Subject: Remote controlled mower for steep banks

Dear design office,

We make groundcare machines and sell them from a catalogue to contractors, councils and road authorities. They keep asking for a remote controlled tracked lawn mower, for banks where nobody should ride on a machine or walk behind one. We expect to build 300 a year.

It should cut 800 mm wide. The operator sets the cutting height from the handset, from 110 mm or lower up to 180 mm or higher. It must work on slopes of up to 50 degrees, up, down and across, and stand still there when the controls are released. On the level it should travel at 5 km/h or more. We need radio control to 200 m in open view. Long grass hides stones, and the cutter has to survive them.

Our customers' trailers take a machine up to 1,300 mm long, 1,300 mm wide and 650 mm high, with a mass of up to 300 kg. It drives up the ramps under its own power with the blades at rest. Crews work whole days far from the mains, and short stops to top up are acceptable. Expect wet grass, showers, dust and days of 35 °C.

The blade tips must stay within the 96.5 m/s that ANSI B71.4 allows, and the blades must stop within 5 s of a stop command. Someone standing beside the machine must be able to stop it, and so must a loss of the radio signal.

We are a sheet-metal and welding shop with a few lathes. We have no press tools or moulds of our own, and two fitters do the final assembly.

Kind regards,
Product manager, groundcare

# The design

**What a 50 degree bank asks for**

I take the machine at 246 kg. On 50 degrees its weight pulls downhill with 246 × 9.81 × sin 50° = 1,850 N. This one force sizes the drives, the brakes and the frame. The 800 mm cut sets the width, and loading with still blades decides the power system.

**Decisions**

1. **Petrol turns the cutter, batteries turn the tracks.** The cutter is sized for 30 N m at 2,200 rpm, or 6.9 kW. Lead batteries hold 0.48 kWh in 12 kg, so one hour of cutting from batteries alone would add 173 kg. Hydraulic track motors would need the engine running on the ramps, and a clutch to still the blades. Instead, a 15 hp engine drives the cutter and a 1.5 kW generator, which charges two 12 V, 40 Ah batteries in series. With the engine off, the machine drives on its batteries.

2. **The cutter hangs on the engine's own shaft.** A separate spindle would add bearings and a second belt. The governor is sealed at 2,200 rpm, where the tips run at π × 0.8 × 2,200 / 60 = 92.2 m/s. At 2,300 rpm they would still pass, at 96.3, but a blade knocked back 13 degrees by a stone reaches out to 402 mm, and its corner would run at 96.9. Two 5 mm blades of 450 HB wear steel each swing on one shouldered bolt, so a stone folds the blade back. A blade of 0.32 kg pulls outward with about 5.5 kN, which puts 41 MPa of shear on the bolt's 13 mm neck. The price is that the blades turn whenever the engine does.

3. **The width is built outward from the cut.** From the tip at 400 mm come 10 of clearance, a 3 mm deck side, 5 of clearance and a 4 mm side plate. A gap of 18 and a 150 mm track follow. Doubled, that is 1,180 mm.

4. **The tracks run on rigid beams.** Sprung wheels would let the body lean downhill, where little stability is left. Each side has two 160 mm idlers, 726 mm apart, and two 140 mm road wheels between them. Each wheel turns on two sealed 6204 bearings. Idler axles sit in slots with 80 mm of travel, and threaded rods tension the track.

5. **Closed tubes take the tracks' twist.** Across the slope, the downhill track may carry all 1,850 N, 305 mm below the side tube. That is 564 N m, which I share equally between front and rear. A flat 4 mm plate is far too soft in torsion, so 40 × 30 × 3 tubes inside the plates carry it to two 50 × 30 × 2.5 cross tubes. The side tube sees about 47 MPa of shear and the cross tube about 60 MPa in bending. An 8 mm motor plate bridges the gap between the tubes behind each gearbox.

6. **Each track has one gearmotor.**
   - Need: the sprocket moves the track 600 mm a turn, an effective radius of 95.5 mm. The slope takes 88 N m a side. I design for 105, which leaves 17 for drag.
   - Motor and reducer: 1,200 W at 3,000 rpm is 3.8 N m. Through 30:1 at 93% it gives 106 N m, with 145 at peak.
   - Shaft: at peak the 25 mm shaft sees 47 MPa in torsion, and its key about 140 MPa of pressure. A track pull of 2,200 N, 67.5 mm beyond the outer bearing, adds 97 MPa in bending.
   - Bearings: if the two track runs together pull with 2,200 N, the outer 6205 carries 5.2 kN. That gives about 3,300 hours at 100 rpm.
   - Holding: the 5 N m spring brake gives 150 N m at the sprocket.

7. **Four equal cranks lift the deck level.** Deck, engine and generator weigh about 78 kg. The cranks have arms of 96 and 160 mm, and tie bars join front to rear. With the deck at its lowest and the nose 27 degrees down, the lift needs 1,450 N in all. One 1,500 N actuator would have little reserve and would drive the far side through the crank tube, so each side has its own, working at up to about 730 N. Self-locking screws hold the height. The 60 mm stroke moves the cut from 100 to 200 mm.

8. **The generator also stops the blades.** Its pulley ratio of 134:69 turns it at 4,270 rpm, close to its rated 4,300, and makes its 5 N m spring brake 9.7 N m at the cutter. With about 4 N m of engine drag, 0.19 kg m² × 230 rad/s / 13.7 N m = 3.2 s. If the belt breaks, drag alone would take 0.19 × 230 / 4 = 11 s. So the engine is bought with a spring-closed flywheel brake of 8 N m, which then stops the blades in 0.19 × 230 / 12 = 3.6 s. With a sound belt, both brakes and the drag take 0.19 × 230 / 21.7 = 2.0 s. The generator slides 44 mm to fit and tension the belt.

9. **The batteries stand in the nose.** Their 24 kg balances the gearmotors behind. I estimate the mass centre 350 mm behind the front idler's axle and 286 mm up.

10. **Controllers and switchgear sit in a rear box, behind a bolted wall.** Battery leads follow the right-hand rail to the box, where the positive one meets a 175 A breaker. Motor conduits arch over to grommets in the wall. Leads and the fuel hose to the deck hang in free loops, so they follow the lift. The key switch, a stop button on each side and the receiver's own monitored relay each have two contacts, in two series circuits. One drops the main contactor. The other drops the drives, closes all four brakes and earths the ignition, even while the motors generate downhill. The right button sits above and behind the battery leads that run just inside its plate. The receiver is fed ahead of its relay, so it can close the circuits at the start.

**Making 300 a year without press tools**

- Plates, panels, deck and cranks: S235, S355 or DC01 steel, laser-cut and bent where needed. Each sheet bends at an inside radius of its own thickness, except the hood's round nose and the rolled deck rims. Cut edges of large blanks are brushed to R0.3.
- Tubes, rails and tie bars: sawn from stock section. Closed cross tubes get a 4 mm vent for welding.
- Wheels: cast steel. At 2,400 a year, two patterns are justified. The bearing seats are turned.
- Pivots, axle bushes, pulleys and hubs: turned. The clamped lift pivots are 42CrMo4.
- Skirt flaps: EPDM strip, cut on a steel-rule die.
- Bought: tracks, gearmotors, engine, generator, actuators, batteries, controllers, tank, lamps, switches, bearings and fasteners.

**Assembly and service**

1. Weld and coat the frame.
2. Fit the fan, controllers and switchgear, then the wall with its board, then the gearmotors and sprockets.
3. Fit wheels, tensioners, actuators with tie bars, and the tank.
4. Build the engine, generator and belt on their stand, and bolt it to the deck. Add belt cover, cutter and cranks.
5. Bring the deck in from below. Four pivot screws and four tie bolts hold it.
6. Fit batteries, box top and door, then lever on the tracks.
7. Fit the hood and plug in the lamps through the side windows.

The belt is changed from below, through a cover in two halves. With the hood and their straps off, the batteries lift straight out.

**Check against the brief**

- Cut 800 mm: met, by tips at a radius of 400 mm.
- Cutting height: the range is met, 100 to 200 mm against 110 to 180. The handset isn't in the model yet; it must be specified with a lift control.
- Size up to 1,300 × 1,300 × 650 mm: met as drawn. It is 1,172 mm long over lamps and hinges, 1,180 wide and under 580 high. With the deck at its lowest, the front skirt bolts stand ahead of the lamps and make it 1,179 long.
- Mass up to 300 kg: met as drawn, at the specified 246 kg. The winch and the longer beams and tracks must fit into the other 54, which only their drawings can show. Weigh the first machine.
- Level speed: open. At 5,000 motor rpm it travels at 6 km/h, but even 5 km/h takes 4,170 rpm, above the rated 3,000. The motor's supplier must confirm the torque that field weakening leaves there.
- 50 degree slope: missed by 0.8 degrees. Nose down, it tips at atan(350 / 286) = 50.7 degrees. With the deck right up the mass centre rises 16 mm, and the angle falls to 49.2. Nose up and across the slope it stays above 50. Even with the deck lower there is almost no reserve for braking or bumps. Longer beams and tracks must spread the idlers both ways, by a distance still to be worked out for braking; turning gets harder.
- Grip on 50 degrees: probably missed, and to be tested. It needs a friction coefficient of 1.19, so the lugs must bite. Even steel tracks reach only about 0.9 on firm earth, and wet grass gives less. So a winch on board, its rope kept taut to an anchor uphill, must be able to hold the whole machine up, down and across; it adds mass. Steering there is to be tested too: the peak torque leaves 57 N m a side for drag and turning. The engine's lubrication at that angle also needs its supplier's confirmation.
- Standing still: the brakes meet it, 150 N m against 88. Grip is probably short here too, so the winch needs a brake that closes with theirs; holding on the bank is to be tested.
- Stones: to be tested, for both the blades and what escapes under the skirt.
- Loading with still blades: met. With the engine off, the batteries drive the tracks, and the rated 106 N m a side exceeds the 88 of a 50 degree slope.
- Whole days of work: to be tested. Climbing at 50 degrees draws 114 A, and the generator gives 54. At full load the 2.5 L tank lasts roughly 40 minutes. The missing 60 A would empty the batteries in less, so the mean current over a day must be worked out first. Above 54 A, the generator must grow.
- Tip speed: met at 92.2 m/s in steady running, with the governor sealed at 2,200 rpm. When a stone knocks a blade back 13 degrees, its corner runs at 96.9 × 2,200 / 2,300 = 92.7 m/s. Governor overshoot is to be tested: that corner reaches 96.5 m/s at 2,290 rpm.
- Blade stop: to be tested, with and without the belt; 2.0 s is estimated with it and 3.6 s without.
- Stop at the machine: met by the circuit, with a button on each side. With one on the left only, someone on the right could not reach it.
- Stop on radio loss: to be tested. The receiver's failsafe alone would rely on the control board, so its monitored relay breaks both stop circuits even if the board fails. How soon it drops is to be measured.
- Radio to 200 m: to be tested. The receiver is rated for 300 m, but the body shades the antenna ahead.
- Weather: to be tested. The box sheds rain but is not sealed. I estimate the regulator at 99 °C on a 35 °C day, close to the usual case limit of 105 °C. That reserve is too thin for an estimate, so its cooling needs larger fins or more air before release.
- Final assembly by two fitters, 300 a year: not shown. The hours must be worked out, and the 78 kg deck needs a lifting table.

One more weak spot: at full output the generator takes at least 6.5 of the engine's 30 N m, which leaves at most 23.5 for the blades. If long, wet grass proves to take more, the engine must be larger.

**What comes next**

1. Work out the spread of the idlers, and the winch's pull, place, rope and brake. Then draw the longer beams and tracks and the winch; the model below has neither yet.
2. Rework mass, balance and drives with them: at 300 kg, a 50 degree slope takes 108 N m a side, above the rated 106.
3. Hold the release until both are built, the regulator's cooling is improved, the suppliers have confirmed the points left to them and every test named above is passed.

design.py (build123d, millimetres) builds the pieces and their assembly, and ends with product, the parts list, where each made piece names the folder of its shop programs. Its other words: bodies: what moves as one, the first standing still; joins: how the copies of a body hold; joints: a tree, each at 0 in the pose drawn; loops: pins that close a linkage; couples: gears, screws, belts and cables; rolls: how it runs on the floor; cables: drawn only; order: each copy with the way it comes from, and how far; show: about six seconds of the product at work; along: threaded on before the wire is fixed; yearly: how many are made in a year; spec: the ratings, loads, sizes and flows of such a product; drives: what moves each axis; tools: tool points with their payload. Part 1 of 4:

FILE: design.py
"""Radio controlled tracked mower, 800 mm cut. The nose points to -y; the machine's left is +x."""

import math
from functools import cache

from build123d import *


SIDES = (1, -1)  # left, right
UP = (Align.CENTER, Align.CENTER, Align.MIN)
DOWN = (Align.CENTER, Align.CENTER, Align.MAX)


def polar(length, degrees, centre=(0, 0)):
    return centre[0] + length * math.cos(math.radians(degrees)), centre[1] + length * math.sin(math.radians(degrees))


def square(across, along):
    """The four corners of a centred hole pattern."""
    return [(i * across / 2, j * along / 2) for i in SIDES for j in SIDES]


# ---- Stock: each sheet bends at an inside radius of its own thickness
SHEET, DECK_T, PLATE, THICK = 2, 3, 4, 8
EDGE_BREAK = 0.3  # the radius to which the cut edges of large blanks are brushed, on both faces; it is left off the solids
CLEAR = {3: 3.4, 4: 4.5, 5: 5.5, 6: 6.6, 8: 9, 10: 11, 12: 13}  # clearance holes
CLINCH = {4: (5.4, 7.9, 2), 5: (6.4, 8.7, 2), 6: (8.7, 11, 4)}  # self-clinching nuts: hole, body, height
BOLT_FIT = 8.4  # close hole for the M8 pivot bolts
GAP, SLIP = 0.5, 0.03  # between sheet pieces that pass each other; in a keyed bore on a bought shaft
FOAM_T, FOAM_GAP = 3, 2  # foam tape, free and squeezed
PANEL_GAP, TAPE_T, TAPE_W = 1, 1.5, 20  # between a bolted panel and each side plate; the tape that closes it at the rear box

# ---- Body
SIDE_IN = 418
SIDE_OUT = SIDE_IN + PLATE
NOSE_Y, NOSE_LOW, NOSE_R = -530, 292, 35
CHIN = (-505, 252)
HOOD_END, ROOF_Z, HOOD_SLOPE = -215, 567, 14.5
NOSE_TOP = ROOF_Z - (HOOD_END - NOSE_Y) * math.tan(math.radians(HOOD_SLOPE))
PEAK_Y = 255
BOX_FRONT, BOX_TOP_Y, BOX_CORNER_Y, TAIL_Y = 365, 413, 536, 598
BOX_LOW, TAIL_Z, LEDGE_Z, BOX_TOP_Z = 280, 418, 480, 508
RAIL, RAIL_WALL, RAIL_R = 25, 2, 3
RAIL_DROP = math.degrees(math.atan2(ROOF_Z - BOX_TOP_Z, BOX_TOP_Y - PEAK_Y))
FRONT_RAIL, REAR_RAIL = PEAK_Y - HOOD_END - 1, 166
CROSS, CROSS_WALL, CROSS_R = (30, 50), 2.5, 4
CROSS_AT, CROSS_VENT = [(-504, 305), (455, BOX_LOW - CROSS[1] / 2)], 4
SIDE_TUBE, SIDE_TUBE_WALL, SIDE_TUBE_R = (40, 30), 3, 5  # these carry the tracks' twist from the plates to the cross tubes
SIDE_TUBE_Y, REAR_TUBE_Y, PAD = (CROSS_AT[0][0] + CROSS[0] / 2, 140), (315, CROSS_AT[1][0] - CROSS[0] / 2), (90, 36)
SIDE_TUBE_L, REAR_TUBE_L = SIDE_TUBE_Y[1] - SIDE_TUBE_Y[0], REAR_TUBE_Y[1] - REAR_TUBE_Y[0]
TUBE_CAP_PLAY, TUBE_VENT_DROP = 0.3, 5  # a cap keeps each tube's free end square under that twist
MOTOR_PLATE_Y, MOTOR_PLATE_Z = (90, 355), (256, 410)  # it bridges the two tubes behind the gearbox
BIG_WINDOW = [(-489, 346, 36), (-143, 346, 3), (-161, 378, 12), (-114, 470, 6), (-390, 470, 40), (-489, 438, 20)]
SLIM_WINDOW = [(-272, 502, 1.5), (-52, 502, 14), (-52, 531, 14), (-152, 531, 60)]
REAR_WINDOW = [(146, 493, 8), (300, 493, 3), (300, 500, 3), (250, 521, 20), (146, 521, 18)]

# ---- Hood
HOOD_EDGE, HOOD_LIP, HOOD_FLANGE, HOOD_SCREW_IN = SIDE_IN - PANEL_GAP, 20, 26, 15
NOSE_SCREWS = (345, 407)  # heights
SLOPE_SCREWS = (68, 160, 252)  # down the slope from the rear edge
VENT_W, VENT_PITCH, VENT_COUNT, VENT_OUT, VENT_IN, VENT_STEP, VENT_MID, VENT_GAP = 7, 13.5, 8, 373, 155, 5.7, 137, 19
STAR_W, STAR_REACH, STAR_MID = 6, 70, 142
STAR_SLOTS = [(11, 31), (20, 19), (29, 8)]  # inner end of each slot of one arm
LAMP_X, LAMP_Z, LAMP_L, LAMP_H, LAMP_D, LAMP_BASE, LAMP_BOSS = 309, 362, 122, 64, 24, 6, 14
LAMP_SOCKET, LAMP_THREAD, LAMP_PLUG_L = 8, 9, 35  # an M12 x 1 socket behind the hood's nose
GUARD_H, GUARD_D, GUARD_WAIST, GUARD_FOOT, GUARD_SCREWS = 54, LAMP_D + FOAM_GAP, 26, 82, square(148, 40)

# ---- Undercarriage
TRACK_X, TRACK_W, LINKS = 515, 150, 36
TRACK_DEPTH, CARCASS, CORD = 40, 26, 5.5  # from the runway: to the lugs' tips, to the outer face, to the pitch line
IDLER_D, ROAD_D, WHEEL_W, WHEEL_RIM, WHEEL_WEB, WHEEL_HUB, WHEEL_HUB_W, WHEEL_LAND = 160, 140, 32, 7, 7, 62, 44, 41
BEARING_ID, BEARING_OD, BEARING_W, BEARING_RING = 20, 47, 14, 28.6  # ball bearing 6204
SEAT_D = BEARING_OD - 0.02  # N7
IDLER_Z, ROAD_Z = TRACK_DEPTH + IDLER_D / 2, TRACK_DEPTH + ROAD_D / 2
BEAM_Y, BEAM_HALF, BEAM_TOP_HALF, BEAM_W, BEAM_TOP, BEAM_H = -18, 412, 355, 94, 172, 77
ROAD_SPAN, IDLER_Y, SLOT_SPAN = 113, (-368, 358), (312, 392)
WHEEL_SLOT_W, WHEEL_SLOT_L, IDLER_SLOT_END = 40, 136, 235
WHEELS = [(IDLER_Y[0], IDLER_Z), (IDLER_Y[1], IDLER_Z), (BEAM_Y - ROAD_SPAN, ROAD_Z), (BEAM_Y + ROAD_SPAN, ROAD_Z)]
BUSH_D, BUSH_BORE, BUSH_L, BUSH_SEAT = 26, 12.5, BEAM_W / 2 - PLATE, WHEEL_HUB_W / 2 + 0.2  # the bushes meet, and leave the bearings unloaded
LUG_SPAN, LUG_R, ROD_OFF, ROD_L = 265, 12, 16, 110
ANGLE_W, ANGLE_REACH = 32, 26
GUSSET_Y, GUSSET_T, RIB_Y = (-88, 121, 205), 5, -258
SPROCKET, TEETH, SPROCKET_ROOT, SPROCKET_TIP, SPROCKET_T, TOOTH_PHASE = (222, 335), 10, 90, 102, 15, 16  # for the track's pitch of 60
HUB_X, HUB_L, HUB_D, HUB_SEAT, HUB_RECESS, HUB_RECESS_L = 476, 55, 55, 50, 36, 12
HUB_SHOULDER = TRACK_X - SPROCKET_T / 2 - HUB_X

# ---- Gearmotor
MOTOR_OFF, MOTOR_LEAN, LAY_OFF, GEARBOX_L, MOTOR_L, CAP_L = 120, 24, 70, 73, 110, 45
GEAR_BOSS, GEAR_SHAFT, GEAR_KEY, GEAR_BOLTS = 62, 25, (8, 7, 36), [polar(55, 90 * k) for k in range(4)]
GEAR_BORE, GEAR_KEYWAY = GEAR_SHAFT + SLIP, GEAR_SHAFT / 2 + 3.3  # DIN 6885
GEAR_FACE, GEAR_TAP, STAGES = SIDE_IN - THICK, 19, (6, 5)

# ---- Deck, at a cutting height of CUT_Z; the actuators' stroke takes it from 100 to 200
CUT_D, CUT_Z, CUTTER_Y, CUTTER_RPM = 800, 150, -60, 2200  # the tips run at 92.2 m/s, and at 92.7 when knocked back; ANSI B71.4 allows 96.5
DECK_Y, DECK_Z, DECK_HALF_W, DECK_HALF_L, DECK_R = CUTTER_Y, 192, 413, 478, 650
RIM_H, DECK_SIDE_H = 30, 66  # the rims end above the blades, so that grass comes in and goes out under the flaps
RIM_ANGLE = math.degrees(math.asin((DECK_HALF_W - DECK_T) / DECK_R))
DECK_SIDE_L = 2 * (DECK_HALF_L - DECK_R + DECK_R * math.cos(math.radians(RIM_ANGLE)))
SKIRT_PITCH, FLAPS, FLAP_T, FLAP_H, FLAP_GAP, SKIRT_DROP = 5.2, 5, 4, 100, 0.15, 14  # pitch and gap in degrees
SKIRT_BOLTS = [SKIRT_PITCH * (k - (3 * FLAPS - 1) / 2) for k in range(3 * FLAPS)]
FLAP_ANGLE = 3 * SKIRT_PITCH - FLAP_GAP
STAND_W, STAND_H, STAND_FOOT, STAND_ENDS = 240, 48, 32, (-125, 370)
STAND_Z = DECK_Z + STAND_H
STAND_BOLTS = [(s * (STAND_W / 2 + 19), y) for s in SIDES for y in (-100, 120, 340)]
ENGINE_BOLTS, ENGINE_SPIGOT = [polar(100, 45 + 90 * k) for k in range(4)], 80
ENGINE_SHAFT, ENGINE_SHAFT_L, ENGINE_KEY, ENGINE_H = 25.4, 80, (6.35, 6.35, 64), 245
ENGINE_BORE, ENGINE_KEYWAY = ENGINE_SHAFT + SLIP, ENGINE_SHAFT / 2 + 3  # 1 inch shaft with a 1/4 inch square key
GEN_OFF, GEN_SHAFT, GEN_KEY, GEN_BOLTS, GEN_FOOT = 254, 19, (6, 6, 20), square(170, 70), (200, 100, 10)
GEN_SLIDE, JACK_Y, JACK_L = (-19, 25), 358, 80  # slack to fit the belt, and take-up; the lug and the stud that draw it taut
GEN_BORE, GEN_KEYWAY = GEN_SHAFT + SLIP, GEN_SHAFT / 2 + 2.8  # DIN 6885
GEN_Y = CUTTER_Y + GEN_OFF
PULLEY_D, GEN_PULLEY_D, PULLEY_L, PULLEY_RIM, PULLEY_HUB, PULLEY_DROP = 134, 69, 28, 20, 45, 8
BELT_W, BELT_H, BELT_TOP, BELT_ANGLE, GROOVE_DEPTH = 11, 8, 3.3, 36, 12  # V-belt section A: its width on the pitch line, and its flanks when bent
GROOVE_ANGLE = {PULLEY_D: 38, GEN_PULLEY_D: 34}  # ISO 4183
PULLEY_Z = STAND_Z - PULLEY_DROP - PULLEY_L
COVER_Z, COVER_ENDS, COVER_SCREWS, COVER_SCREW_DROP = 405, (175, 345), (200, 295), STAND_H / 2
COVER_CLIP_AT, LOOM_CLIP_AT = (187, 86), (-60, STAND_H / 2)  # cable clips on the right side of the generator cover and of the stand
HATCH, HATCH_MID, HATCH_LAP = (170, 420), 122, 23  # the belt is changed from below
COVER_BOLTS = [(HATCH[0] / 2 + 13, HATCH_MID + y) for y in (-190, 0, 190)] + [(20, HATCH_MID + s * (HATCH[1] / 2 + 13)) for s in SIDES]  # of one half of its cover
HATCH_BOLTS = [(s * x, y) for s in SIDES for x, y in COVER_BOLTS]
BLADE_T, BLADE_W, BLADE_L, BLADE_EDGE, BLADE_BEVEL, BLADE_LAND = 5, 60, 160, 90, 25, 0.5
BLADE_TIP = math.sqrt((CUT_D / 2) ** 2 - (BLADE_W / 2) ** 2)
BLADE_PIVOT, CARRIER_HALF = 270, 300  # each blade hangs on one bolt, and swings back from a stone
BOLT_HEAD, BOLT_SHOULDER, BOLT_NECK, BOLT_L = (36, 5), (22, BLADE_T + GAP), 13, 26  # the shouldered blade bolt; its neck is fitted in the carrier
BLADE_EYE, CARRIER_Z = BOLT_SHOULDER[0] + 0.3, CUT_Z + BOLT_SHOULDER[1]
BLADE_HUB_Z, PILOT_D, PILOT_L = CARRIER_Z + THICK, 36, THICK - GAP  # the hub's pilot centres the carrier
BLADE_HUB_D, BLADE_FLANGE, BLADE_FLANGE_T, BLADE_HUB_L = 45, 80, 12, PULLEY_Z - BLADE_HUB_Z
HUB_BOLTS = [polar(31, 45 + 90 * k) for k in range(4)]

# ---- Lift
PIVOT_Y, PIVOT_Z = (-398, -40), 272
UPPER_ARM, UPPER_ANGLE, LOWER_ARM, LOWER_ANGLE, CRANK_BOSS, CRANK_END = 96, 80.4, 160, -8, 18, 16
TIE_PIN, DECK_PIN, TUBE_AT = polar(UPPER_ARM, UPPER_ANGLE), polar(LOWER_ARM, LOWER_ANGLE), polar(50, LOWER_ANGLE)
LINER_ID, LINER_OD, LINER_FLANGE, LINER_WALL = 12, 14, 20, 1  # flanged composite bush 12 x 14 x 9
JOURNAL_D, END_PLAY = LINER_ID - 0.05, 0.8
JOURNAL_L = THICK + LINER_WALL + 2 * END_PLAY
POST_D, POST_L, CAP_D, CAP_T, SLEEVE_HEAD, SLEEVE_HEAD_T = 30, 42, 30, 7, 22, 3
CAP_CHAMFER, CAP_SINK = 1.5, 2.24 * 8  # ISO 10642 M8
TIE_IN = SIDE_IN - THICK - POST_L
TIE_X, TIE_Z, TIE_END, TIE_SPAN = TIE_IN + RAIL / 2, PIVOT_Z + TIE_PIN[1], 24, PIVOT_Y[1] - PIVOT_Y[0]
CRANK_OUT = TIE_IN - END_PLAY - LINER_WALL
CRANK_IN = CRANK_OUT - THICK
LUG_OUT, LUG_H = CRANK_IN - LINER_WALL - END_PLAY, PIVOT_Z + DECK_PIN[1] - DECK_Z
CRANK_TUBE, CRANK_TUBE_WALL = 25, 2.5
RAM_Y, RAM_Z, RAM_SHUT, RAM_OUT, RAM_STROKE = -60, 433, 200, 30, 60
RAM_ROD, RAM_EYE, RAM_TUBE, RAM_POST_D = 24, 12.2, 38, 20
RAM_POST_L = POST_L - RAIL
POSTS = [(y, PIVOT_Z) for y in PIVOT_Y] + [(RAM_Y, RAM_Z)]
EAR_Y, EAR_W = RAM_Y - RAM_SHUT - RAM_OUT, 40

# ---- Turned sleeves (hole, journal's diameter and length, collar's diameter and length)
AXLE_BUSH = BUSH_BORE, BEARING_ID - 0.01, BUSH_SEAT, BUSH_D, BUSH_L - BUSH_SEAT
PIVOT_POST = BOLT_FIT, JOURNAL_D, JOURNAL_L, POST_D, POST_L
ACTUATOR_POST = BOLT_FIT, JOURNAL_D, RAIL, RAM_POST_D, RAM_POST_L
PIN_SLEEVE = BOLT_FIT, JOURNAL_D, JOURNAL_L, SLEEVE_HEAD, SLEEVE_HEAD_T
EYE_SLEEVE = BOLT_FIT, JOURNAL_D, 0, JOURNAL_D, RAIL
TIE_SPACER = BOLT_FIT, 17, 0, 17, RAIL - 2 * RAIL_WALL - 0.3  # the bolt draws the tie bar's walls onto it

# ---- Tank
TANK, TANK_AT, NECK_AT, FILLER_TOP = (100, 220, 135), (-295, -190, 370), (-23, 52), 574
TANK_BOLTS, BRACKET_W, SHELF_Z = square(56, 100), 130, 500

# ---- Batteries: they stand in the nose, against the weight of the gearmotors
BATTERY, BATTERY_Z, TRAY_TOP, TRAY_PLAY = (223, 106, 163), 258, 350, 1
TRAY_L, TRAY_W = 2 * BATTERY[0] + 3 * TRAY_PLAY, BATTERY[1] + TRAY_PLAY  # inside
BATTERY_X, BATTERY_Y = (BATTERY[0] + TRAY_PLAY) / 2, SIDE_TUBE_Y[0] + SHEET + TRAY_W / 2
STRAP_W, STRAP_H, STRAP_BOLT_Y, STRAP_FOOT = 30, BATTERY_Z + BATTERY[2] + 2 * FOAM_GAP - TRAY_TOP, 69, 80
STRAP_BOLTS = [(s * BATTERY_X, k * STRAP_BOLT_Y) for s in SIDES for k in SIDES]
KERB_X, KERB_H = TRAY_L / 2 + PLATE / 2, TRAY_TOP - BATTERY_Z + SHEET

# ---- Rear box
FLOOR_Z, SILL_Z, WALL_BACK = BOX_LOW + SHEET, 310, BOX_FRONT + SHEET
WALL_SCREWS, TOP_SIDE_SCREW, TOP_SCREW_X, TOP_SCREW_Z = [(380, 305), (380, 365)], (515, 493), 105, 492
LID_SCREWS, LID_SEAT = [(s * 275, 429) for s in SIDES], 25
TAIL_ANGLE = math.degrees(math.atan2(TAIL_Z - BOX_TOP_Z, TAIL_Y - BOX_CORNER_Y))
DOOR_X, DOOR_LAP, DOOR_SWING, DOOR_SCREW_OUT = 250, 20, 180, 13 * 360
DOOR_SCREWS = [(TAIL_Y - HOOD_SCREW_IN, z) for z in (344, 400)]  # the upper one keeps clear of the door's bend
HINGE_L, HINGE_LEAF, HINGE_T, HINGE_K, HINGE_PIN, HINGE_SPLIT, HINGE_SINK = 60, 30, 7, 16, 8, 37.2, 12.8
HINGE_HOLES, HINGE_Z = square(36, 36), SILL_Z + 1
WALL_FLANGE, TOP_FLANGE = (290, 440), (445, 524)
PULL, PULL_DOWN, SEAL_W = (80, 26, 20), 48, 10
STOP_AT, SOCKET_AT, FAN_AT, KEY_AT, PANEL_HOLE = (466, 456), (468, 411), (488, 333), (280, 391), 22.3
RIGHT_STOP_AT = (525, 460)  # above and behind the battery leads, which run just inside the right plate
FAN, FAN_T, FAN_FLANGE, FAN_BORE, FAN_SCREWS, FILTER_T = 92, 25, 4, 88, square(82.5, 82.5), 3
DRIVER_AT, DRIVER_SCREWS = (340, 502), square(66, 158)
BREAKER_AT, CONTACTOR_AT, BLOCK_AT, FUSES_AT, RECEIVER_AT = FLOOR_UNITS = (-230, 467), (-110, 467), (0, 548), (110, 511), (220, 511)
FOOT_SPAN, FOOT_T, DRAIN_D = 68, 4, 6
DRAINS = [(s * x, y) for s in SIDES for x, y in ((SIDE_IN - SIDE_TUBE[0] - 10, 405), (400, 580))]  # the front pair lie inboard of the rear tubes
GROMMET_Z, GROMMET_PITCH, RAIL_WAY_X, DECK_WAY_X, DECK_WAY_Z = 455, 28, 388, 250, 335
GROMMET, BIG_GROMMET = (20, 15), (25, 19)  # hole and bore
GROMMETS = [(RAIL_WAY_X, GROMMET_Z), *[(-RAIL_WAY_X, GROMMET_Z - k * GROMMET_PITCH) for k in range(3)], (-DECK_WAY_X, DECK_WAY_Z)]
BIG_GROMMETS = [*[(s * DRIVER_AT[0], GROMMET_Z) for s in SIDES], (DECK_WAY_X, DECK_WAY_Z)]
REGULATOR_AT, REGULATOR_SPAN = (170, DECK_WAY_Z + 26), 104
BOARD, BOARD_AT, BOARD_HOLES, STANDOFF_D, STANDOFF_L = (210, 110, 1.6), (0, 380), square(200, 100) + [(0, 50), (0, -50)], 4.2, 10
PLUG_ROW = -32
PLUGS = {"right lift": -94, "right lamp": -82, "left lamp": -70, "left lift": -57, "fan": -42, "right drive": -28, "left drive": -14, "stop": 12, "supply": 40, "receiver": 55, "engine": 72, "brake": 90}
POWER_WAYS, WAY_PITCH, PEG_D, PEG_OFF = {"right lift": 2, "left lift": 2, "stop": 3, "supply": 4, "engine": 5}, 3.96, 1.45, (3.4, 1.5)  # JST VH, shrouded, with a peg beside pin 1
PEG_HOLES = [(PLUGS[name] - PEG_OFF[0], PLUG_ROW - (ways - 1) * WAY_PITCH / 2 - PEG_OFF[1]) for name, ways in POWER_WAYS.items()]
FLOOR_SCREWS = [(s * DRIVER_AT[0] + x, DRIVER_AT[1] + y) for s in SIDES for x, y in DRIVER_SCREWS]
FLOOR_SCREWS += [(x, y + s * FOOT_SPAN / 2) for x, y in FLOOR_UNITS for s in SIDES]
FOOT_SCREWS = [(REGULATOR_AT[0] + s * REGULATOR_SPAN / 2, REGULATOR_AT[1]) for s in SIDES]
STANDOFFS = [(BOARD_AT[0] + x, BOARD_AT[1] + z) for x, z in BOARD_HOLES]
HINGE_SCREWS = [(s * DOOR_X + x, HINGE_Z + z) for z, x in sorted(HINGE_HOLES) for s in SIDES]  # the sill's four, then the door's
CLIP_Y, CLIP_X, ANTENNA_AT = (-100, 30, 200), SIDE_IN - RAIL / 2, (230, 453)
RIVET_NUT_D, RIVET_NUT_HEAD = 6, 1

ON_SLOPE = Plane((0, HOOD_END, ROOF_Z), (1, 0, 0), (0, *polar(1, 90 + HOOD_SLOPE)))
ON_NOSE = Plane((0, NOSE_Y, 0), (1, 0, 0), (0, -1, 0))
ON_DOOR = Plane((0, BOX_CORNER_Y, BOX_TOP_Z), (1, 0, 0), (0, *polar(1, 90 + TAIL_ANGLE)))
HOOD_SCREWS = [(NOSE_Y + HOOD_SCREW_IN, z) for z in NOSE_SCREWS] + [tuple(ON_SLOPE.from_local_coords((0, -d, -HOOD_SCREW_IN)))[1:] for d in SLOPE_SCREWS]


# ---------------------------------------------------------------- sketches and places that many pieces share

def outline(corners):
    """A polygon; a third number rounds that corner."""
    with BuildSketch() as shape:
        Polygon(*[c[:2] for c in corners], align=None)
        for x, y, *radius in corners:
            if radius:
                fillet(shape.vertices().sort_by_distance((x, y, 0))[0], radius[0])
    return shape.sketch


def folded(corners, t):
    """The section of a bent sheet that lies to the left of the corners; a third number is an inside radius other than t."""
    ways = [(Vector(*b[:2]) - Vector(*a[:2])).normalized() for a, b in zip(corners, corners[1:])]
    near, far = [], []
    for corner, a, b in zip(corners, [ways[0], *ways], [*ways, ways[-1]]):
        shift = Vector(-a.Y - b.Y, a.X + b.X) * (t / (1 + a.dot(b)))
        r, turn = corner[2] if len(corner) > 2 else t, a.cross(b).Z
        radii = [(), ()] if abs(turn) < 1e-6 else [(r + t,), (r,)] if turn > 0 else [(r,), (r + t,)]
        near.append((*corner[:2], *radii[0]))
        far.append((corner[0] + shift.X, corner[1] + shift.Y, *radii[1]))
    return outline(near + far[::-1])


def tangents(circles):
    """Round circles (x, y, r), taken anticlockwise: the outward angle of the straight that leaves each."""
    pairs = zip(circles, [*circles[1:], circles[0]])
    return [math.degrees(math.atan2(b[1] - a[1], b[0] - a[0]) - math.acos((a[2] - b[2]) / math.dist(a[:2], b[:2]))) for a, b in pairs]


def wrapped(circles):
    """The taut line round these circles."""
    leave = tangents(circles)
    with BuildLine() as line:
        for k, (x, y, r) in enumerate(circles):
            nx, ny, nr = circles[(k + 1) % len(circles)]
            CenterArc((x, y), r, leave[k - 1], (leave[k] - leave[k - 1]) % 360)
            Line(polar(r, leave[k], (x, y)), polar(nr, leave[k], (nx, ny)))
    return line.wire()


def turned(profile):
    """A round piece from its half section (radius, z)."""
    with BuildPart() as piece:
        with BuildSketch(Plane.XZ):
            add(outline(profile))
        revolve(axis=Axis.Z)
    return piece.part


def bore(plane, places, d, depth, both=False):
    """Holes that go in from a plane of the piece in hand."""
    with BuildSketch(plane) as holes:
        with Locations(*places):
            Circle(d / 2)
    extrude(holes.sketch, amount=-depth, both=both, mode=Mode.SUBTRACT)


def facing(at, z_dir, x_dir=None):
    return Location(Plane(origin=at, x_dir=x_dir, z_dir=z_dir))


def outward(s, x, y, z):
    return facing((s * x, y, z), (s, 0, 0), (0, 1, 0))


def inward(s, x, y, z):
    return facing((s * x, y, z), (-s, 0, 0), (0, 1, 0))


def under(x, y, z):
    return facing((x, y, z), (0, 0, -1), (1, 0, 0))


def rearward(x, y, z):
    return facing((x, y, z), (0, 1, 0), (1, 0, 0))


def on_gearmotor(s):
    """The gearmotor's flange: z out along the shaft, x toward the motor."""
    return facing((s * GEAR_FACE, *SPROCKET), (s, 0, 0), (0, *polar(1, 90 + MOTOR_LEAN)))


def on_rim(end, angle, out, z):
    """A place on the deck's front (0) or rear (180) arc, z pointing out of it."""
    way = polar(1, angle - 90)
    return Pos(0, DECK_Y) * Rot(Z=end) * facing((*polar(DECK_R + out, angle - 90, (0, DECK_R - DECK_HALF_L)), z), (*way, 0), (0, 0, 1))


# ---------------------------------------------------------------- welded frame

def gearbox_holes(face, t):
    bore(face, [SPROCKET], GEAR_BOSS + 0.5, t)
    bore(face, [tuple((on_gearmotor(1) * Pos(*p)).position)[1:] for p in GEAR_BOLTS], CLEAR[10], t)


def side_plate():
    edge = [(NOSE_Y, NOSE_LOW), (*CHIN, 6), (-318, CHIN[1], 5), (-306, BEAM_TOP - PLATE), (400, BEAM_TOP - PLATE, 10), (535, BOX_LOW, 10), (TAIL_Y, BOX_LOW, 3),
            (TAIL_Y, TAIL_Z, 4), (BOX_CORNER_Y, BOX_TOP_Z, 4), (BOX_TOP_Y, BOX_TOP_Z, 4), (PEAK_Y, ROOF_Z, 60), (HOOD_END, ROOF_Z), (NOSE_Y, NOSE_TOP, NOSE_R)]
    with BuildPart() as plate:
        with BuildSketch(Plane.YZ):
            add(outline(edge))
            for window in (BIG_WINDOW, SLIM_WINDOW, REAR_WINDOW):
                add(outline(window), mode=Mode.SUBTRACT)
        extrude(amount=PLATE / 2, both=True)
        face = Plane.YZ.offset(PLATE / 2)
        bore(face, HOOD_SCREWS + WALL_SCREWS, CLEAR[6], PLATE)
        bore(face, [TOP_SIDE_SCREW, *DOOR_SCREWS], CLEAR[5], PLATE)
        bore(face, POSTS, BOLT_FIT, PLATE)
        gearbox_holes(face, PLATE)
        bore(face, [FAN_AT], FAN_BORE - 4, PLATE)  # the air's inlet on the left
        bore(face, [(FAN_AT[0] + y, FAN_AT[1] + z) for y, z in FAN_SCREWS], CLEAR[4], PLATE)
    return plate.part


def make_left_side_plate():
    with BuildPart() as plate:
        add(side_plate())
        bore(Plane.YZ.offset(PLATE / 2), [STOP_AT, SOCKET_AT], PANEL_HOLE, PLATE)
    return plate.part


def make_right_side_plate():
    with BuildPart() as plate:
        add(side_plate())
        bore(Plane.YZ.offset(PLATE / 2), [RIGHT_STOP_AT], PANEL_HOLE, PLATE)
    return plate.part


def make_motor_plate():  # welded round its edge and along both tubes
    (front, rear), (low, top) = MOTOR_PLATE_Y, MOTOR_PLATE_Z
    over_tube = CROSS_AT[0][1] + SIDE_TUBE[1] / 2
    edge = [(SIDE_TUBE_Y[1], low, 10), (REAR_TUBE_Y[0], low), (REAR_TUBE_Y[0], BOX_LOW), (rear, BOX_LOW), (rear, over_tube, 20), (SPROCKET[0] + 55, top, 40),
            (SPROCKET[0] - 70, top, 40), (front, over_tube + 25, 20), (front, over_tube), (SIDE_TUBE_Y[1], over_tube)]
    with BuildPart() as plate:
        add(flat_piece(outline(edge), THICK))
        gearbox_holes(Plane.YZ.offset(THICK / 2), THICK)
    return plate.part


def box_tube(plane, size, wall, r, length):
    with BuildPart() as tube:
        with BuildSketch(plane):
            RectangleRounded(*size, r)
            RectangleRounded(size[0] - 2 * wall, size[1] - 2 * wall, r - wall, mode=Mode.SUBTRACT)
        extrude(amount=length)
    return tube.part


ALONG_Y = Plane((0, 0, 0), (1, 0, 0), (0, 1, 0))


def rail(length, way):
    """A rail that runs from the mitre at the roof's peak, forward (-1) or to the rear (1); the origin lies on its top."""
    with BuildPart() as tube:
        with Locations((0, min(0, way * length), -RAIL / 2)):
            add(box_tube(ALONG_Y, (RAIL, RAIL), RAIL_WALL, RAIL_R, length))
        split(bisect_by=Plane((0, 0, 0), (1, 0, 0), (0, way * math.cos(math.radians(RAIL_DROP / 2)), math.sin(math.radians(RAIL_DROP / 2)))))
    return tube.part


def make_front_rail():
    with BuildPart() as tube:
        add(rail(FRONT_RAIL, -1))
        bore(Plane.XY.offset(RAIL_WALL - RAIL), [(0, y - PEAK_Y) for y in CLIP_Y], RIVET_NUT_D, RAIL_WALL)
    return tube.part


def make_rear_rail():
    return rail(REAR_RAIL, 1)


def make_cross_tube():
    with BuildPart() as tube:
        add(box_tube(Plane.YZ.offset(-SIDE_IN), CROSS, CROSS_WALL, CROSS_R, 2 * SIDE_IN))
        bore(Plane.XY.offset(CROSS_WALL - CROSS[1] / 2), [(0, 0)], CROSS_VENT, CROSS_WALL)
    return tube.part


def make_side_tube():
    return box_tube(ALONG_Y, SIDE_TUBE, SIDE_TUBE_WALL, SIDE_TUBE_R, SIDE_TUBE_L)


def make_rear_tube():
    return box_tube(ALONG_Y, SIDE_TUBE, SIDE_TUBE_WALL, SIDE_TUBE_R, REAR_TUBE_L)


def make_tube_cap():  # welded all round in the tube's mouth, and dressed flush where the motor plate meets it
    with BuildSketch() as cap:
        RectangleRounded(*[side - 2 * SIDE_TUBE_WALL - TUBE_CAP_PLAY for side in SIDE_TUBE], SIDE_TUBE_R - SIDE_TUBE_WALL)
        with Locations((0, -TUBE_VENT_DROP)):
            Circle(CROSS_VENT / 2, mode=Mode.SUBTRACT)
    return flat_piece(cap.sketch, PLATE, Plane.XZ)


def make_pivot_pad():
    with BuildSketch() as pad:
        RectangleRounded(*PAD, 6)
        Circle(BOLT_FIT / 2, mode=Mode.SUBTRACT)
    return flat_piece(pad.sketch, THICK)


def cheek_outline(top):
    """The beam's side, with its axle holes and slots; z = 0 is the beam's top."""
    nose = (BEAM_H - 2 * PLATE) / 2
    with BuildSketch() as cheek:
        with Locations((0, nose - BEAM_H)):
            SlotOverall(2 * BEAM_HALF, 2 * nose)
        with Locations((0, top)):
            Rectangle(2 * BEAM_TOP_HALF, nose, align=(Align.CENTER, Align.MAX))
        with Locations([(s * ROAD_SPAN, ROAD_Z - BEAM_TOP) for s in SIDES]):
            Circle(CLEAR[12] / 2, mode=Mode.SUBTRACT)
        with Locations([(s * sum(SLOT_SPAN) / 2, IDLER_Z - BEAM_TOP) for s in SIDES]):
            SlotCenterToCenter(SLOT_SPAN[1] - SLOT_SPAN[0], CLEAR[12], mode=Mode.SUBTRACT)
    return cheek.sketch


def make_beam():
    with BuildPart() as beam:
        with BuildSketch(Plane.XZ):
            add(folded([(BEAM_W / 2, -3 * PLATE), (BEAM_W / 2, 0), (SIDE_OUT - TRACK_X, 0)], PLATE))
        extrude(amount=BEAM_TOP_HALF, both=True)
        with BuildSketch(Plane.YZ.offset(BEAM_W / 2)):
            add(cheek_outline(-2 * PLATE))
        extrude(amount=-PLATE)
        with BuildSketch():  # the wheels stand through the top
            with Locations([(0, s * ROAD_SPAN) for s in SIDES]):
                RectangleRounded(WHEEL_SLOT_W, WHEEL_SLOT_L, 14)
            with Locations([(0, s * BEAM_TOP_HALF) for s in SIDES]):
                RectangleRounded(WHEEL_SLOT_W, 2 * (BEAM_TOP_HALF - IDLER_SLOT_END), 10)
        extrude(amount=-PLATE, mode=Mode.SUBTRACT)
    return beam.part


def flat_piece(sketch, t, plane=Plane.YZ):
    with BuildPart() as piece:
        with BuildSketch(plane):
            add(sketch)
        extrude(amount=t / 2, both=True)
    return piece.part


def make_beam_cheek():
    return flat_piece(cheek_outline(-PLATE), PLATE)


def make_beam_web():  # carries the rear gusset's foot to both sides of the beam
    half, deep = BEAM_W / 2 - PLATE, BEAM_H - PLATE - 8
    return flat_piece(outline([(-half, -deep), (half, -deep), (half, 0, 5), (-half, 0, 5)]), PLATE, Plane.XZ)


def make_tension_lug():
    with BuildSketch() as lug:
        add(outline([(0, -18), (ROD_OFF + LUG_R, -LUG_R, 10), (ROD_OFF + LUG_R, LUG_R, 10), (0, 18)]))
        with Locations((ROD_OFF, 0)):
            Circle(CLEAR[10] / 2, mode=Mode.SUBTRACT)
    return flat_piece(lug.sketch, THICK, Plane.XZ)


def make_gusset():
    return flat_piece(outline([(0, 0), (70, 0), (70, 6), (14, 125, 2), (0, 125)]), GUSSET_T, Plane.XZ)


def make_front_rib():
    return flat_piece(outline([(0, 0), (50, 0), (50, 6), (14, 55, 10), (12, 156, 4), (0, 156)]), THICK, Plane.XZ)


def make_actuator_guard():
    return flat_piece(outline([(0, -60), (0, 60), (-65, 60, 10), (-65, -60, 10)]), DECK_T, Plane.XY)


def make_tank_bracket():
    with BuildPart() as bracket:
        with BuildSketch(Plane.XZ):
            wall, back = -SIDE_IN - TANK_AT[0], -TANK[0] / 2
            add(folded([(TANK[0] / 2, 0), (back, 0), (back, SHELF_Z - TANK_AT[2]), (wall, SHELF_Z - TANK_AT[2])], DECK_T))
        extrude(amount=BRACKET_W / 2, both=True)
        bore(Plane.XY, TANK_BOLTS, CLEAR[6], DECK_T)
    return bracket.part


def make_box_floor():
    with BuildPart() as floor:
        with BuildSketch(Plane.YZ):
            add(folded([(WALL_BACK, BOX_LOW), (TAIL_Y, BOX_LOW), (TAIL_Y, SILL_Z)], SHEET))
        extrude(amount=SIDE_IN, both=True)
        bore(Plane.XY.offset(FLOOR_Z), FLOOR_SCREWS, CLINCH[4][0], SHEET)
        bore(Plane.XY.offset(FLOOR_Z), DRAINS, DRAIN_D, SHEET)
        bore(Plane.XZ.offset(SHEET - TAIL_Y), HINGE_SCREWS[:4], CLINCH[6][0], SHEET)
    return floor.part


# ---------------------------------------------------------------- hood and rear box

def side_flanges(plane, start, end):
    """Bends a flange in from each side of the 2 mm panel in hand, whose outer face is the plane, from y = start to end."""
    relief = 3 * SHEET
    with BuildSketch(plane) as notches:
        with Locations([(s * HOOD_EDGE, (start + end) / 2) for s in SIDES]):
            Rectangle(4 * SHEET, end - start)
        with Locations([(s * HOOD_EDGE, y) for s in SIDES for y in (start - SHEET, end + SHEET)]):
            SlotOverall(2 * relief + SHEET, 2 * SHEET)
    extrude(notches.sketch, amount=-SHEET, mode=Mode.SUBTRACT)
    with BuildSketch(Plane(plane.from_local_coords((0, end, 0)), plane.x_dir, -plane.y_dir)) as flanges:
        add(folded([(HOOD_EDGE, -HOOD_FLANGE), (HOOD_EDGE, 0), (HOOD_EDGE - 2 * relief, 0)], SHEET))
        mirror(about=Plane.YZ)
    extrude(flanges.sketch, amount=end - start)


def vent_pattern():
    with BuildSketch() as vents:
        for s, way in square(2, 2):
            for k in range(VENT_COUNT):
                inner = VENT_IN + k * VENT_STEP
                with Locations((s * (inner + VENT_OUT) / 2, way * (VENT_GAP + k * VENT_PITCH) - VENT_MID)):
                    SlotOverall(VENT_OUT - inner, VENT_W)
            for x, y in STAR_SLOTS:
                run = STAR_REACH - x
                with Locations((s * (x + run / 2), way * (y + run * 0.52) - STAR_MID)):
                    SlotCenterToCenter(run * 1.44, STAR_W, rotation=46 * s * way)
        with Locations((0, -STAR_MID)):
            SlotOverall(22, 5, rotation=45)
            SlotOverall(22, 5, rotation=-45)
    return vents.sketch


def make_hood():
    chin = math.degrees(math.atan2(CHIN[1] - NOSE_LOW, CHIN[0] - NOSE_Y))
    section = [tuple(ON_SLOPE.from_local_coords((0, 0, -HOOD_LIP)))[1:], (HOOD_END, ROOF_Z), (NOSE_Y, NOSE_TOP, NOSE_R - SHEET), (NOSE_Y, NOSE_LOW), polar(HOOD_LIP, chin, (NOSE_Y, NOSE_LOW))]
    with BuildPart() as hood:
        with BuildSketch(Plane.YZ):
            add(folded(section, SHEET))
        extrude(amount=HOOD_EDGE, both=True)
        with BuildSketch(ON_SLOPE):  # the rear lip clears the rails
            with Locations([(s * SIDE_IN, 0) for s in SIDES]):
                Rectangle(2 * (RAIL + 2), 4 * SHEET)
        extrude(amount=-HOOD_LIP, mode=Mode.SUBTRACT)
        side_flanges(ON_NOSE, NOSE_SCREWS[0] - 12, NOSE_SCREWS[1] + 12)
        side_flanges(ON_SLOPE, -SLOPE_SCREWS[-1] - 20, -SLOPE_SCREWS[0] + 30)
        with BuildSketch(ON_SLOPE):
            add(vent_pattern())
        extrude(amount=-SHEET, mode=Mode.SUBTRACT)
        bore(Plane.YZ, HOOD_SCREWS, CLINCH[6][0], SIDE_IN, both=True)
        bore(ON_NOSE, [(s * LAMP_X, LAMP_Z) for s in SIDES], LAMP_BOSS + 0.5, SHEET)
        bore(ON_NOSE, [(s * LAMP_X + x, LAMP_Z + z) for s in SIDES for x, z in GUARD_SCREWS], CLINCH[5][0], SHEET)
    return hood.part


def make_lamp_guard():
    half = LAMP_L / 2 + 0.5
    with BuildPart() as guard:
        with BuildSketch(Plane.XZ):
            add(folded([(-GUARD_FOOT, 0), (-half, 0), (-half, GUARD_D), (half, GUARD_D), (half, 0), (GUARD_FOOT, 0)], SHEET))
        extrude(amount=GUARD_H / 2, both=True)
        with BuildSketch(Plane.XY.offset(GUARD_D)):  # the waist and two windows make a bow tie
            for s in SIDES:
                add(outline([(-half + 6, s * GUARD_H / 2), (-11, s * GUARD_WAIST / 2, 20), (11, s * GUARD_WAIST / 2, 20), (half - 6, s * GUARD_H / 2)]), mode=Mode.ADD)
                add(outline([(s * 8, 0, 4), (s * 26, 11, 20), (s * (half - 7), 20, 1.5), (s * (half - 7), -20, 1.5), (s * 26, -11, 20)]))
            Circle(4)
        extrude(amount=SHEET, mode=Mode.SUBTRACT)
        with BuildSketch(Plane.YZ):
            with Locations((0, GUARD_D / 2 + 1)):
                RectangleRounded(38, 8, 2)
        extrude(amount=GUARD_FOOT, both=True, mode=Mode.SUBTRACT)
        bore(Plane.XY.offset(SHEET), GUARD_SCREWS, CLEAR[5], SHEET)
        bore(Plane.XY.offset(SHEET), [(x, 0) for x, _ in GUARD_SCREWS[::2]], CLEAR[3], SHEET)
    return guard.part


def make_box_wall():
    front = Plane((0, BOX_FRONT, 0), (1, 0, 0), (0, -1, 0))
    with BuildPart() as wall:
        with BuildSketch(Plane.YZ):
            add(folded([(BOX_TOP_Y + LID_SEAT, BOX_TOP_Z - SHEET), (BOX_TOP_Y + SHEET, BOX_TOP_Z - SHEET), (BOX_TOP_Y + SHEET, LEDGE_Z), (BOX_FRONT, LEDGE_Z), (BOX_FRONT, BOX_LOW + GAP)], SHEET))
        extrude(amount=HOOD_EDGE, both=True)
        side_flanges(front, *WALL_FLANGE)
        bore(Plane.YZ, WALL_SCREWS, CLINCH[6][0], SIDE_IN, both=True)
        bore(front, GROMMETS, GROMMET[0], SHEET)
        bore(front, BIG_GROMMETS, BIG_GROMMET[0], SHEET)
        bore(front, STANDOFFS, STANDOFF_D, SHEET)
        bore(front, FOOT_SCREWS, CLINCH[4][0], SHEET)
        bore(Plane.XY.offset(BOX_TOP_Z - SHEET), LID_SCREWS, CLINCH[5][0], SHEET)
        bore(Plane.XY.offset(LEDGE_Z), [KEY_AT], PANEL_HOLE, SHEET)
        bore(Plane.XZ.offset(-BOX_TOP_Y - SHEET), [(s * TOP_SCREW_X, TOP_SCREW_Z) for s in SIDES], CLINCH[5][0], SHEET)
    return wall.part


def make_box_top():
    corner = (BOX_CORNER_Y + (SHEET + FOAM_GAP) / math.sin(math.radians(TAIL_ANGLE)), BOX_TOP_Z)  # the rear flange carries the door's seal
    with BuildPart() as top:
        with BuildSketch(Plane.YZ):
            add(folded([polar(DOOR_LAP, TAIL_ANGLE, corner), corner, (BOX_TOP_Y, BOX_TOP_Z), (BOX_TOP_Y, LEDGE_Z + 3)], SHEET))
        extrude(amount=HOOD_EDGE, both=True)
        side_flanges(Plane.XY.offset(BOX_TOP_Z), *TOP_FLANGE)
        bore(Plane.XY.offset(BOX_TOP_Z), [ANTENNA_AT], CLEAR[6], SHEET)
        bore(Plane.YZ, [TOP_SIDE_SCREW], CLINCH[5][0], SIDE_IN, both=True)
        bore(Plane.XZ.offset(-BOX_TOP_Y), [(s * TOP_SCREW_X, TOP_SCREW_Z) for s in SIDES], CLEAR[5], SHEET)
        bore(Plane.XY.offset(BOX_TOP_Z), LID_SCREWS, CLEAR[5], SHEET)
    return top.part


def make_box_door():
    with BuildPart() as door:
        with BuildSketch(Plane.YZ):
            add(folded([(TAIL_Y, HINGE_Z + 1), (TAIL_Y, TAIL_Z), polar(3, TAIL_ANGLE, (BOX_CORNER_Y, BOX_TOP_Z))], SHEET))
        extrude(amount=HOOD_EDGE, both=True)
        side_flanges(Plane((0, TAIL_Y, 0), (-1, 0, 0), (0, 1, 0)), DOOR_SCREWS[0][1] - 10, DOOR_SCREWS[1][1] + 9)
        bore(Plane.YZ, DOOR_SCREWS, CLINCH[5][0], SIDE_IN, both=True)
        bore(Plane.XZ.offset(SHEET - TAIL_Y), HINGE_SCREWS[4:], CLINCH[6][0], SHEET)
        with BuildSketch(ON_DOOR):
            with Locations((0, PULL_DOWN)):
                RectangleRounded(PULL[0] + 0.4, PULL[1] + 0.4, 3)
        extrude(amount=-SHEET, mode=Mode.SUBTRACT)
    return door.part


def make_battery_tray():
    half, wall = TRAY_W / 2, TRAY_TOP - BATTERY_Z
    with BuildPart() as tray:
        with BuildSketch(Plane.YZ):
            add(folded([(STRAP_FOOT, wall), (half, wall), (half, 0), (-half, 0), (-half, wall), (-STRAP_FOOT, wall)], SHEET))
        extrude(amount=TRAY_L / 2, both=True)
        bore(Plane.XY.offset(wall), STRAP_BOLTS, CLINCH[6][0], SHEET)
        bore(Plane.XY, square(TRAY_L - 30, TRAY_W - 30), 2 * DRAIN_D, SHEET)
    return tray.part


def make_battery_strap():
    half = TRAY_W / 2 + 1
    with BuildPart() as strap:
        with BuildSketch(Plane.YZ):
            add(folded([(-STRAP_FOOT, 0), (-half, 0), (-half, STRAP_H), (half, STRAP_H), (half, 0), (STRAP_FOOT, 0)], DECK_T))
        extrude(amount=STRAP_W / 2, both=True)
        bore(Plane.XY.offset(DECK_T), [(0, s * STRAP_BOLT_Y) for s in SIDES], CLEAR[6], DECK_T)
    return strap.part


def make_battery_kerb():  # closes one end of the tray
    with BuildSketch() as kerb:
        RectangleRounded(TRAY_W + 2 * SHEET, KERB_H, 4)
        with GridLocations(FOOT_SPAN, 0, 2, 1):  # tapped M4, for the equaliser
            Circle(2, mode=Mode.SUBTRACT)
    return flat_piece(kerb.sketch, PLATE)


# ---------------------------------------------------------------- wheels, sprocket and track

def wheel_dish(d):
    """The cast hollow between hub and rim: corners (radius, z, fillet)."""
    rim = d / 2 - WHEEL_RIM
    return [(WHEEL_HUB / 2, WHEEL_HUB_W / 2), (WHEEL_HUB / 2 + 3, WHEEL_WEB / 2 + 1.5, 5), (rim - 2, WHEEL_WEB / 2, 5), (rim, WHEEL_W / 2)]


def wheel(d):
    """A dished casting with a 6204 seat in each end of its hub."""
    r, seat, end, w = d / 2, SEAT_D / 2, WHEEL_HUB_W / 2, WHEEL_W / 2
    half = [(WHEEL_LAND / 2, end - BEARING_W), (seat, end - BEARING_W), (seat, end - 0.5), (seat + 0.5, end), *wheel_dish(d), (r - 1.5, w), (r, w - 1.5)]
    return turned(half + [(x, -z, *more) for x, z, *more in half[::-1]])


def make_idler():
    return wheel(IDLER_D)


def make_road_wheel():
    return wheel(ROAD_D)


def sleeve(hole, journal_d, journal_l, collar_d, collar_l):
    """A bored collar below z = 0 with a journal above it."""
    with BuildPart() as piece:
        Cylinder(collar_d / 2, collar_l, align=DOWN)
        if journal_l:
            Cylinder(journal_d / 2, journal_l, align=UP)
        ends = piece.edges().filter_by(GeomType.CIRCLE).group_by(Axis.Z)
        chamfer(ends[0] + ends[-1], 0.5)
        Hole(hole / 2)
    return piece.part


def make_axle_bush():
    return sleeve(*AXLE_BUSH)


def make_tension_angle():
    with BuildPart() as angle:
        with BuildSketch(Plane.XZ):
            add(folded([(0, 0), (ANGLE_REACH, 0), (ANGLE_REACH, ROD_OFF + LUG_R)], PLATE))
        extrude(amount=ANGLE_W / 2, both=True)
        Cylinder(ANGLE_W / 2, PLATE, align=UP)
        bore(Plane.XY.offset(PLATE), [(0, 0)], CLEAR[12], PLATE)
        bore(Plane.YZ.offset(ANGLE_REACH), [(0, ROD_OFF)], 10, PLATE)
    return angle.part


def make_sprocket():
    with BuildSketch() as plate:
        Circle(SPROCKET_ROOT)
        with PolarLocations(0, TEETH, TOOTH_PHASE):
            add(outline([(SPROCKET_ROOT - 3, -15), (SPROCKET_TIP, -7, 3), (SPROCKET_TIP, 7, 3), (SPROCKET_ROOT - 3, 15)]))
        for middle in (15, 135, 255):
            SlotArc(CenterArc((0, 0), 53, middle - 20, 40), 34, mode=Mode.SUBTRACT)
        Circle(HUB_SEAT / 2 + 0.15, mode=Mode.SUBTRACT)
    return flat_piece(plate.sketch, SPROCKET_T)


def keyway(width, reach, length):
    """Broaches the piece in hand on its +x side."""
    Box(reach, width, length, align=(Align.MIN, Align.CENTER, Align.MIN), mode=Mode.SUBTRACT)

def make_sprocket_washer():
    with BuildSketch() as disc:
        Circle(HUB_RECESS / 2 - 1)
        Circle(CLEAR[10] / 2, mode=Mode.SUBTRACT)
    return flat_piece(disc.sketch, THICK, Plane.XY)


def make_sprocket_hub():
    with BuildPart() as hub:
        Cylinder(HUB_D / 2, HUB_SHOULDER, align=UP)
        Cylinder(HUB_SEAT / 2, HUB_L, align=UP)
        ends = hub.edges().filter_by(GeomType.CIRCLE).group_by(Axis.Z)
        chamfer(ends[0] + ends[-1], 1)
        with Locations((0, 0, HUB_L)):
            CounterBoreHole(GEAR_BORE / 2, HUB_RECESS / 2, HUB_RECESS_L)
        chamfer(hub.edges().filter_by(GeomType.CIRCLE).group_by(Axis.Z)[0].sort_by(SortBy.RADIUS)[0], 0.5)
        keyway(GEAR_KEY[0], GEAR_KEYWAY, HUB_L)
    return hub.part


TRACK_RUN = [(*WHEELS[0], IDLER_D / 2), (*WHEELS[1], IDLER_D / 2), (*SPROCKET, SPROCKET_ROOT)]


def track_links(shift):
    """A frame on the runway at each link (x along the track, z out of it), shifted from the sprocket's teeth by this part of a link."""
    cords = [(y, z, r + CORD) for y, z, r in TRACK_RUN]
    leave, spans = tangents(cords), []
    for k in (2, 0, 1):
        spans.append((k, leave[k - 1], (leave[k] - leave[k - 1]) % 360, math.radians((leave[k] - leave[k - 1]) % 360) * cords[k][2]))
        spans.append((k, leave[k], 0, math.dist(polar(cords[k][2], leave[k], cords[k]), polar(cords[(k + 1) % 3][2], leave[k], cords[(k + 1) % 3]))))
    loop = sum(span[3] for span in spans)
    first = math.radians((TOOTH_PHASE - leave[1]) % (360 / TEETH)) * cords[2][2]
    for link in range(LINKS):
        run = (first + (link + shift) * loop / LINKS) % loop
        for k, angle, turn, length in spans:
            if run <= length:
                angle += turn * run / length
                at = polar(0 if turn else run, angle + 90, polar(TRACK_RUN[k][2], angle, TRACK_RUN[k]))
                yield facing((0, *at), (0, *polar(1, angle)), (0, *polar(1, angle + 90)))
                break
            run -= length


def track_lug(s):
    with BuildPart() as lug:
        for z, grow in ((CARCASS - 10, 6), (TRACK_DEPTH, 0)):
            half = [(4 + grow, 13 - grow), (5 + grow, 34 - grow), (18 + grow, 49), (12 + grow, 59 + grow * 2.5), (0, 50 + grow * 2)]
            with BuildSketch(Plane.XY.offset(z)):
                add(outline([(x, s * y) for x, y in half] + [(-x, s * y) for x, y in half[-2::-1]]))
        loft(ruled=True)
        bore(Plane.XY.offset(TRACK_DEPTH), [(0, s * 41)], 4, 2)
    return lug.part


def guide_tooth(s):
    with BuildPart() as tooth:
        for z, long, wide, y in ((6, 30, 17, 25.5), (-25, 10, 7, 23.5)):
            with BuildSketch(Plane.XY.offset(z)):
                with Locations((0, s * y)):
                    Rectangle(long, wide)
        loft(ruled=True)
    return tooth.part


def make_track():
    half = [(36, 0), (TRACK_W / 2, 12), (TRACK_W / 2, CARCASS - 5), (3, CARCASS), (2, CARCASS - 3)]
    with BuildPart() as track:
        with BuildSketch(Plane((0, IDLER_Y[0], TRACK_DEPTH), (1, 0, 0), (0, 1, 0))):
            add(outline(half + [(-x, n) for x, n in half[::-1]]))
        sweep(path=Plane.YZ * wrapped(TRACK_RUN))
        for s, shift in zip(SIDES, (0.25, 0.75)):
            with Locations(*track_links(shift)):
                add(track_lug(s))
            with Locations(*track_links(0.5)):
                add(guide_tooth(s))
        with Locations(*track_links(0)):  # pockets between the steel cores, for the sprocket's teeth
            Box(38, SPROCKET_T + 5, 28, mode=Mode.SUBTRACT)
        split(bisect_by=Plane.XY)
    return track.part


# ---------------------------------------------------------------- deck and cutter

def make_deck_top():
    with BuildPart() as top:
        with BuildSketch():
            Rectangle(2 * DECK_HALF_W, 2 * DECK_HALF_L)
            for s in SIDES:
                with Locations((0, s * (DECK_R - DECK_HALF_L))):
                    Circle(DECK_R, mode=Mode.INTERSECT)
        extrude(amount=-DECK_T)
        with BuildSketch():
            with Locations((0, HATCH_MID)):
                RectangleRounded(*HATCH, 15)
        extrude(amount=-DECK_T, mode=Mode.SUBTRACT)
        bore(Plane.XY, HATCH_BOLTS, CLINCH[6][0], DECK_T)
        bore(Plane.XY, STAND_BOLTS, CLEAR[8], DECK_T)
    return top.part


def make_belt_cover():  # one half, which comes off past the hub; the other is the same, turned over
    with BuildPart() as cover:
        with BuildSketch():
            with Locations((0, HATCH_MID)):
                RectangleRounded(HATCH[0] + 2 * HATCH_LAP, HATCH[1] + 2 * HATCH_LAP, 20)
            Circle(BLADE_HUB_D / 2 + 3, mode=Mode.SUBTRACT)
            split(bisect_by=Plane.YZ.offset(GAP / 2))
        extrude(amount=DECK_T / 2, both=True)
        bore(Plane.XY, COVER_BOLTS, CLEAR[6], DECK_T, both=True)
    return cover.part


def curved_strip(inner, t, height, angle, holes, hole_d, hole_drop):
    """A strip that hangs from z = 0 round the z axis, its middle at -y."""
    with BuildPart() as strip:
        with BuildSketch(Plane.XZ.rotated((0, 0, -90 - angle / 2))):
            with Locations((inner, 0)):
                Rectangle(t, height, align=(Align.MIN, Align.MAX))
        revolve(axis=Axis.Z, revolution_arc=angle)
        with Locations([facing((*polar(inner, a - 90), -hole_drop), (*polar(1, a - 90), 0)) for a in holes]):
            Cylinder(hole_d / 2, 4 * t, mode=Mode.SUBTRACT)
    return strip.part


def make_deck_rim():
    return curved_strip(DECK_R - DECK_T, DECK_T, RIM_H, 2 * RIM_ANGLE, SKIRT_BOLTS, CLEAR[6], SKIRT_DROP - DECK_T)


def make_skirt_flap():
    return curved_strip(DECK_R, FLAP_T, FLAP_H, FLAP_ANGLE, (-SKIRT_PITCH, 0, SKIRT_PITCH), CLEAR[6], SKIRT_DROP)


def make_deck_side():
    return flat_piece(outline(square(DECK_SIDE_L, DECK_SIDE_H)[:2] + square(DECK_SIDE_L, DECK_SIDE_H)[:1:-1]), DECK_T)


def make_deck_lug():
    with BuildSketch() as lug:
        add(outline([(-45, 0), (45, 0), (45, 6), (CRANK_END, LUG_H + CRANK_END, 12), (-CRANK_END, LUG_H + CRANK_END, 12), (-45, 6)]))
        with Locations((0, LUG_H)):
            Circle(BOLT_FIT / 2, mode=Mode.SUBTRACT)
    return flat_piece(lug.sketch, THICK)


def make_engine_stand():
    leg, foot = STAND_W / 2 - PLATE, STAND_W / 2 + STAND_FOOT
    top = Plane.XY.offset(STAND_H)
    with BuildPart() as stand:
        with BuildSketch(Plane.XZ.offset(-STAND_ENDS[1])):
            add(folded([(-foot, 0), (-leg, 0), (-leg, STAND_H - PLATE), (leg, STAND_H - PLATE), (leg, 0), (foot, 0)], PLATE))
        extrude(amount=STAND_ENDS[1] - STAND_ENDS[0])
        bore(top, [(0, 0)], ENGINE_SPIGOT + 0.5, PLATE)
        bore(top, ENGINE_BOLTS, CLEAR[10], PLATE)
        with BuildSketch(top):  # the generator slides to tighten the belt
            with Locations((0, GEN_OFF + sum(GEN_SLIDE) / 2)):
                SlotCenterToCenter(GEN_SLIDE[1] - GEN_SLIDE[0], 40.5, rotation=90)
                with Locations(GEN_BOLTS):
                    RectangleRounded(CLEAR[8], GEN_SLIDE[1] - GEN_SLIDE[0] + CLEAR[8] + 1, 1)
        extrude(amount=-PLATE, mode=Mode.SUBTRACT)
        bore(Plane.XY.offset(PLATE), STAND_BOLTS, CLEAR[8], PLATE)
        bore(Plane.YZ, [(y, STAND_H - COVER_SCREW_DROP) for y in COVER_SCREWS], CLINCH[6][0], STAND_W / 2, both=True)
        bore(Plane.YZ, [LOOM_CLIP_AT], CLINCH[5][0], STAND_W / 2)
    return stand.part


def make_stand_end():  # keeps hands from the belt and lets air through
    half, top = STAND_W / 2 - PLATE - GAP, STAND_H - PLATE
    with BuildSketch() as end:
        add(outline([(-half, GAP), (half, GAP), (half, top, 5), (-half, top, 5)]))
        with Locations((0, top / 2)), GridLocations(16, 0, 11, 1):
            SlotOverall(24, 6, rotation=90, mode=Mode.SUBTRACT)
    return flat_piece(end.sketch, DECK_T, Plane.XZ)


def make_generator_cover():
    half, low, high = STAND_W / 2, -COVER_SCREW_DROP - 10, COVER_Z - STAND_Z - SHEET
    with BuildPart() as cover:
        with BuildSketch(Plane.XZ.offset(-COVER_ENDS[1])):
            add(folded([(-half, low), (-half, high), (half, high), (half, low)], SHEET))
        extrude(amount=COVER_ENDS[1] - COVER_ENDS[0])
        with BuildSketch(Plane.YZ):  # cooling slots
            with Locations((sum(COVER_ENDS) / 2, 75)):
                with GridLocations(18, 0, 7, 1):
                    SlotOverall(70, 7, rotation=90)
        extrude(amount=STAND_W, both=True, mode=Mode.SUBTRACT)
        bore(Plane.YZ, [(y, -COVER_SCREW_DROP) for y in COVER_SCREWS], CLEAR[6], STAND_W, both=True)
        bore(Plane.YZ, [COVER_CLIP_AT], CLINCH[4][0], STAND_W)
    return cover.part


def groove(pitch_d):
    """The corners (radius, z) of an A-section groove, from its lower lip to its upper."""
    slope = math.tan(math.radians(GROOVE_ANGLE[pitch_d] / 2))
    r, lip = pitch_d / 2 + BELT_TOP, BELT_W / 2 + BELT_TOP * slope
    floor = lip - GROOVE_DEPTH * slope
    return [(r - depth, PULLEY_RIM / 2 + w) for depth, w in ((0, -lip), (GROOVE_DEPTH, -floor), (GROOVE_DEPTH, floor), (0, lip))]


def pulley(pitch_d, bore_d, key, reach):
    r, hole = pitch_d / 2 + BELT_TOP, bore_d / 2
    with BuildPart() as sheave:
        add(turned([(hole, 0), (r - 0.5, 0), (r, 0.5), *groove(pitch_d), (r, PULLEY_RIM - 0.5), (r - 0.5, PULLEY_RIM), (PULLEY_HUB / 2, PULLEY_RIM), (PULLEY_HUB / 2, PULLEY_L), (hole + 0.5, PULLEY_L), (hole, PULLEY_L - 0.5)]))
        keyway(key[0], reach, PULLEY_L)
    return sheave.part


def make_engine_pulley():
    return pulley(PULLEY_D, ENGINE_BORE, ENGINE_KEY, ENGINE_KEYWAY)
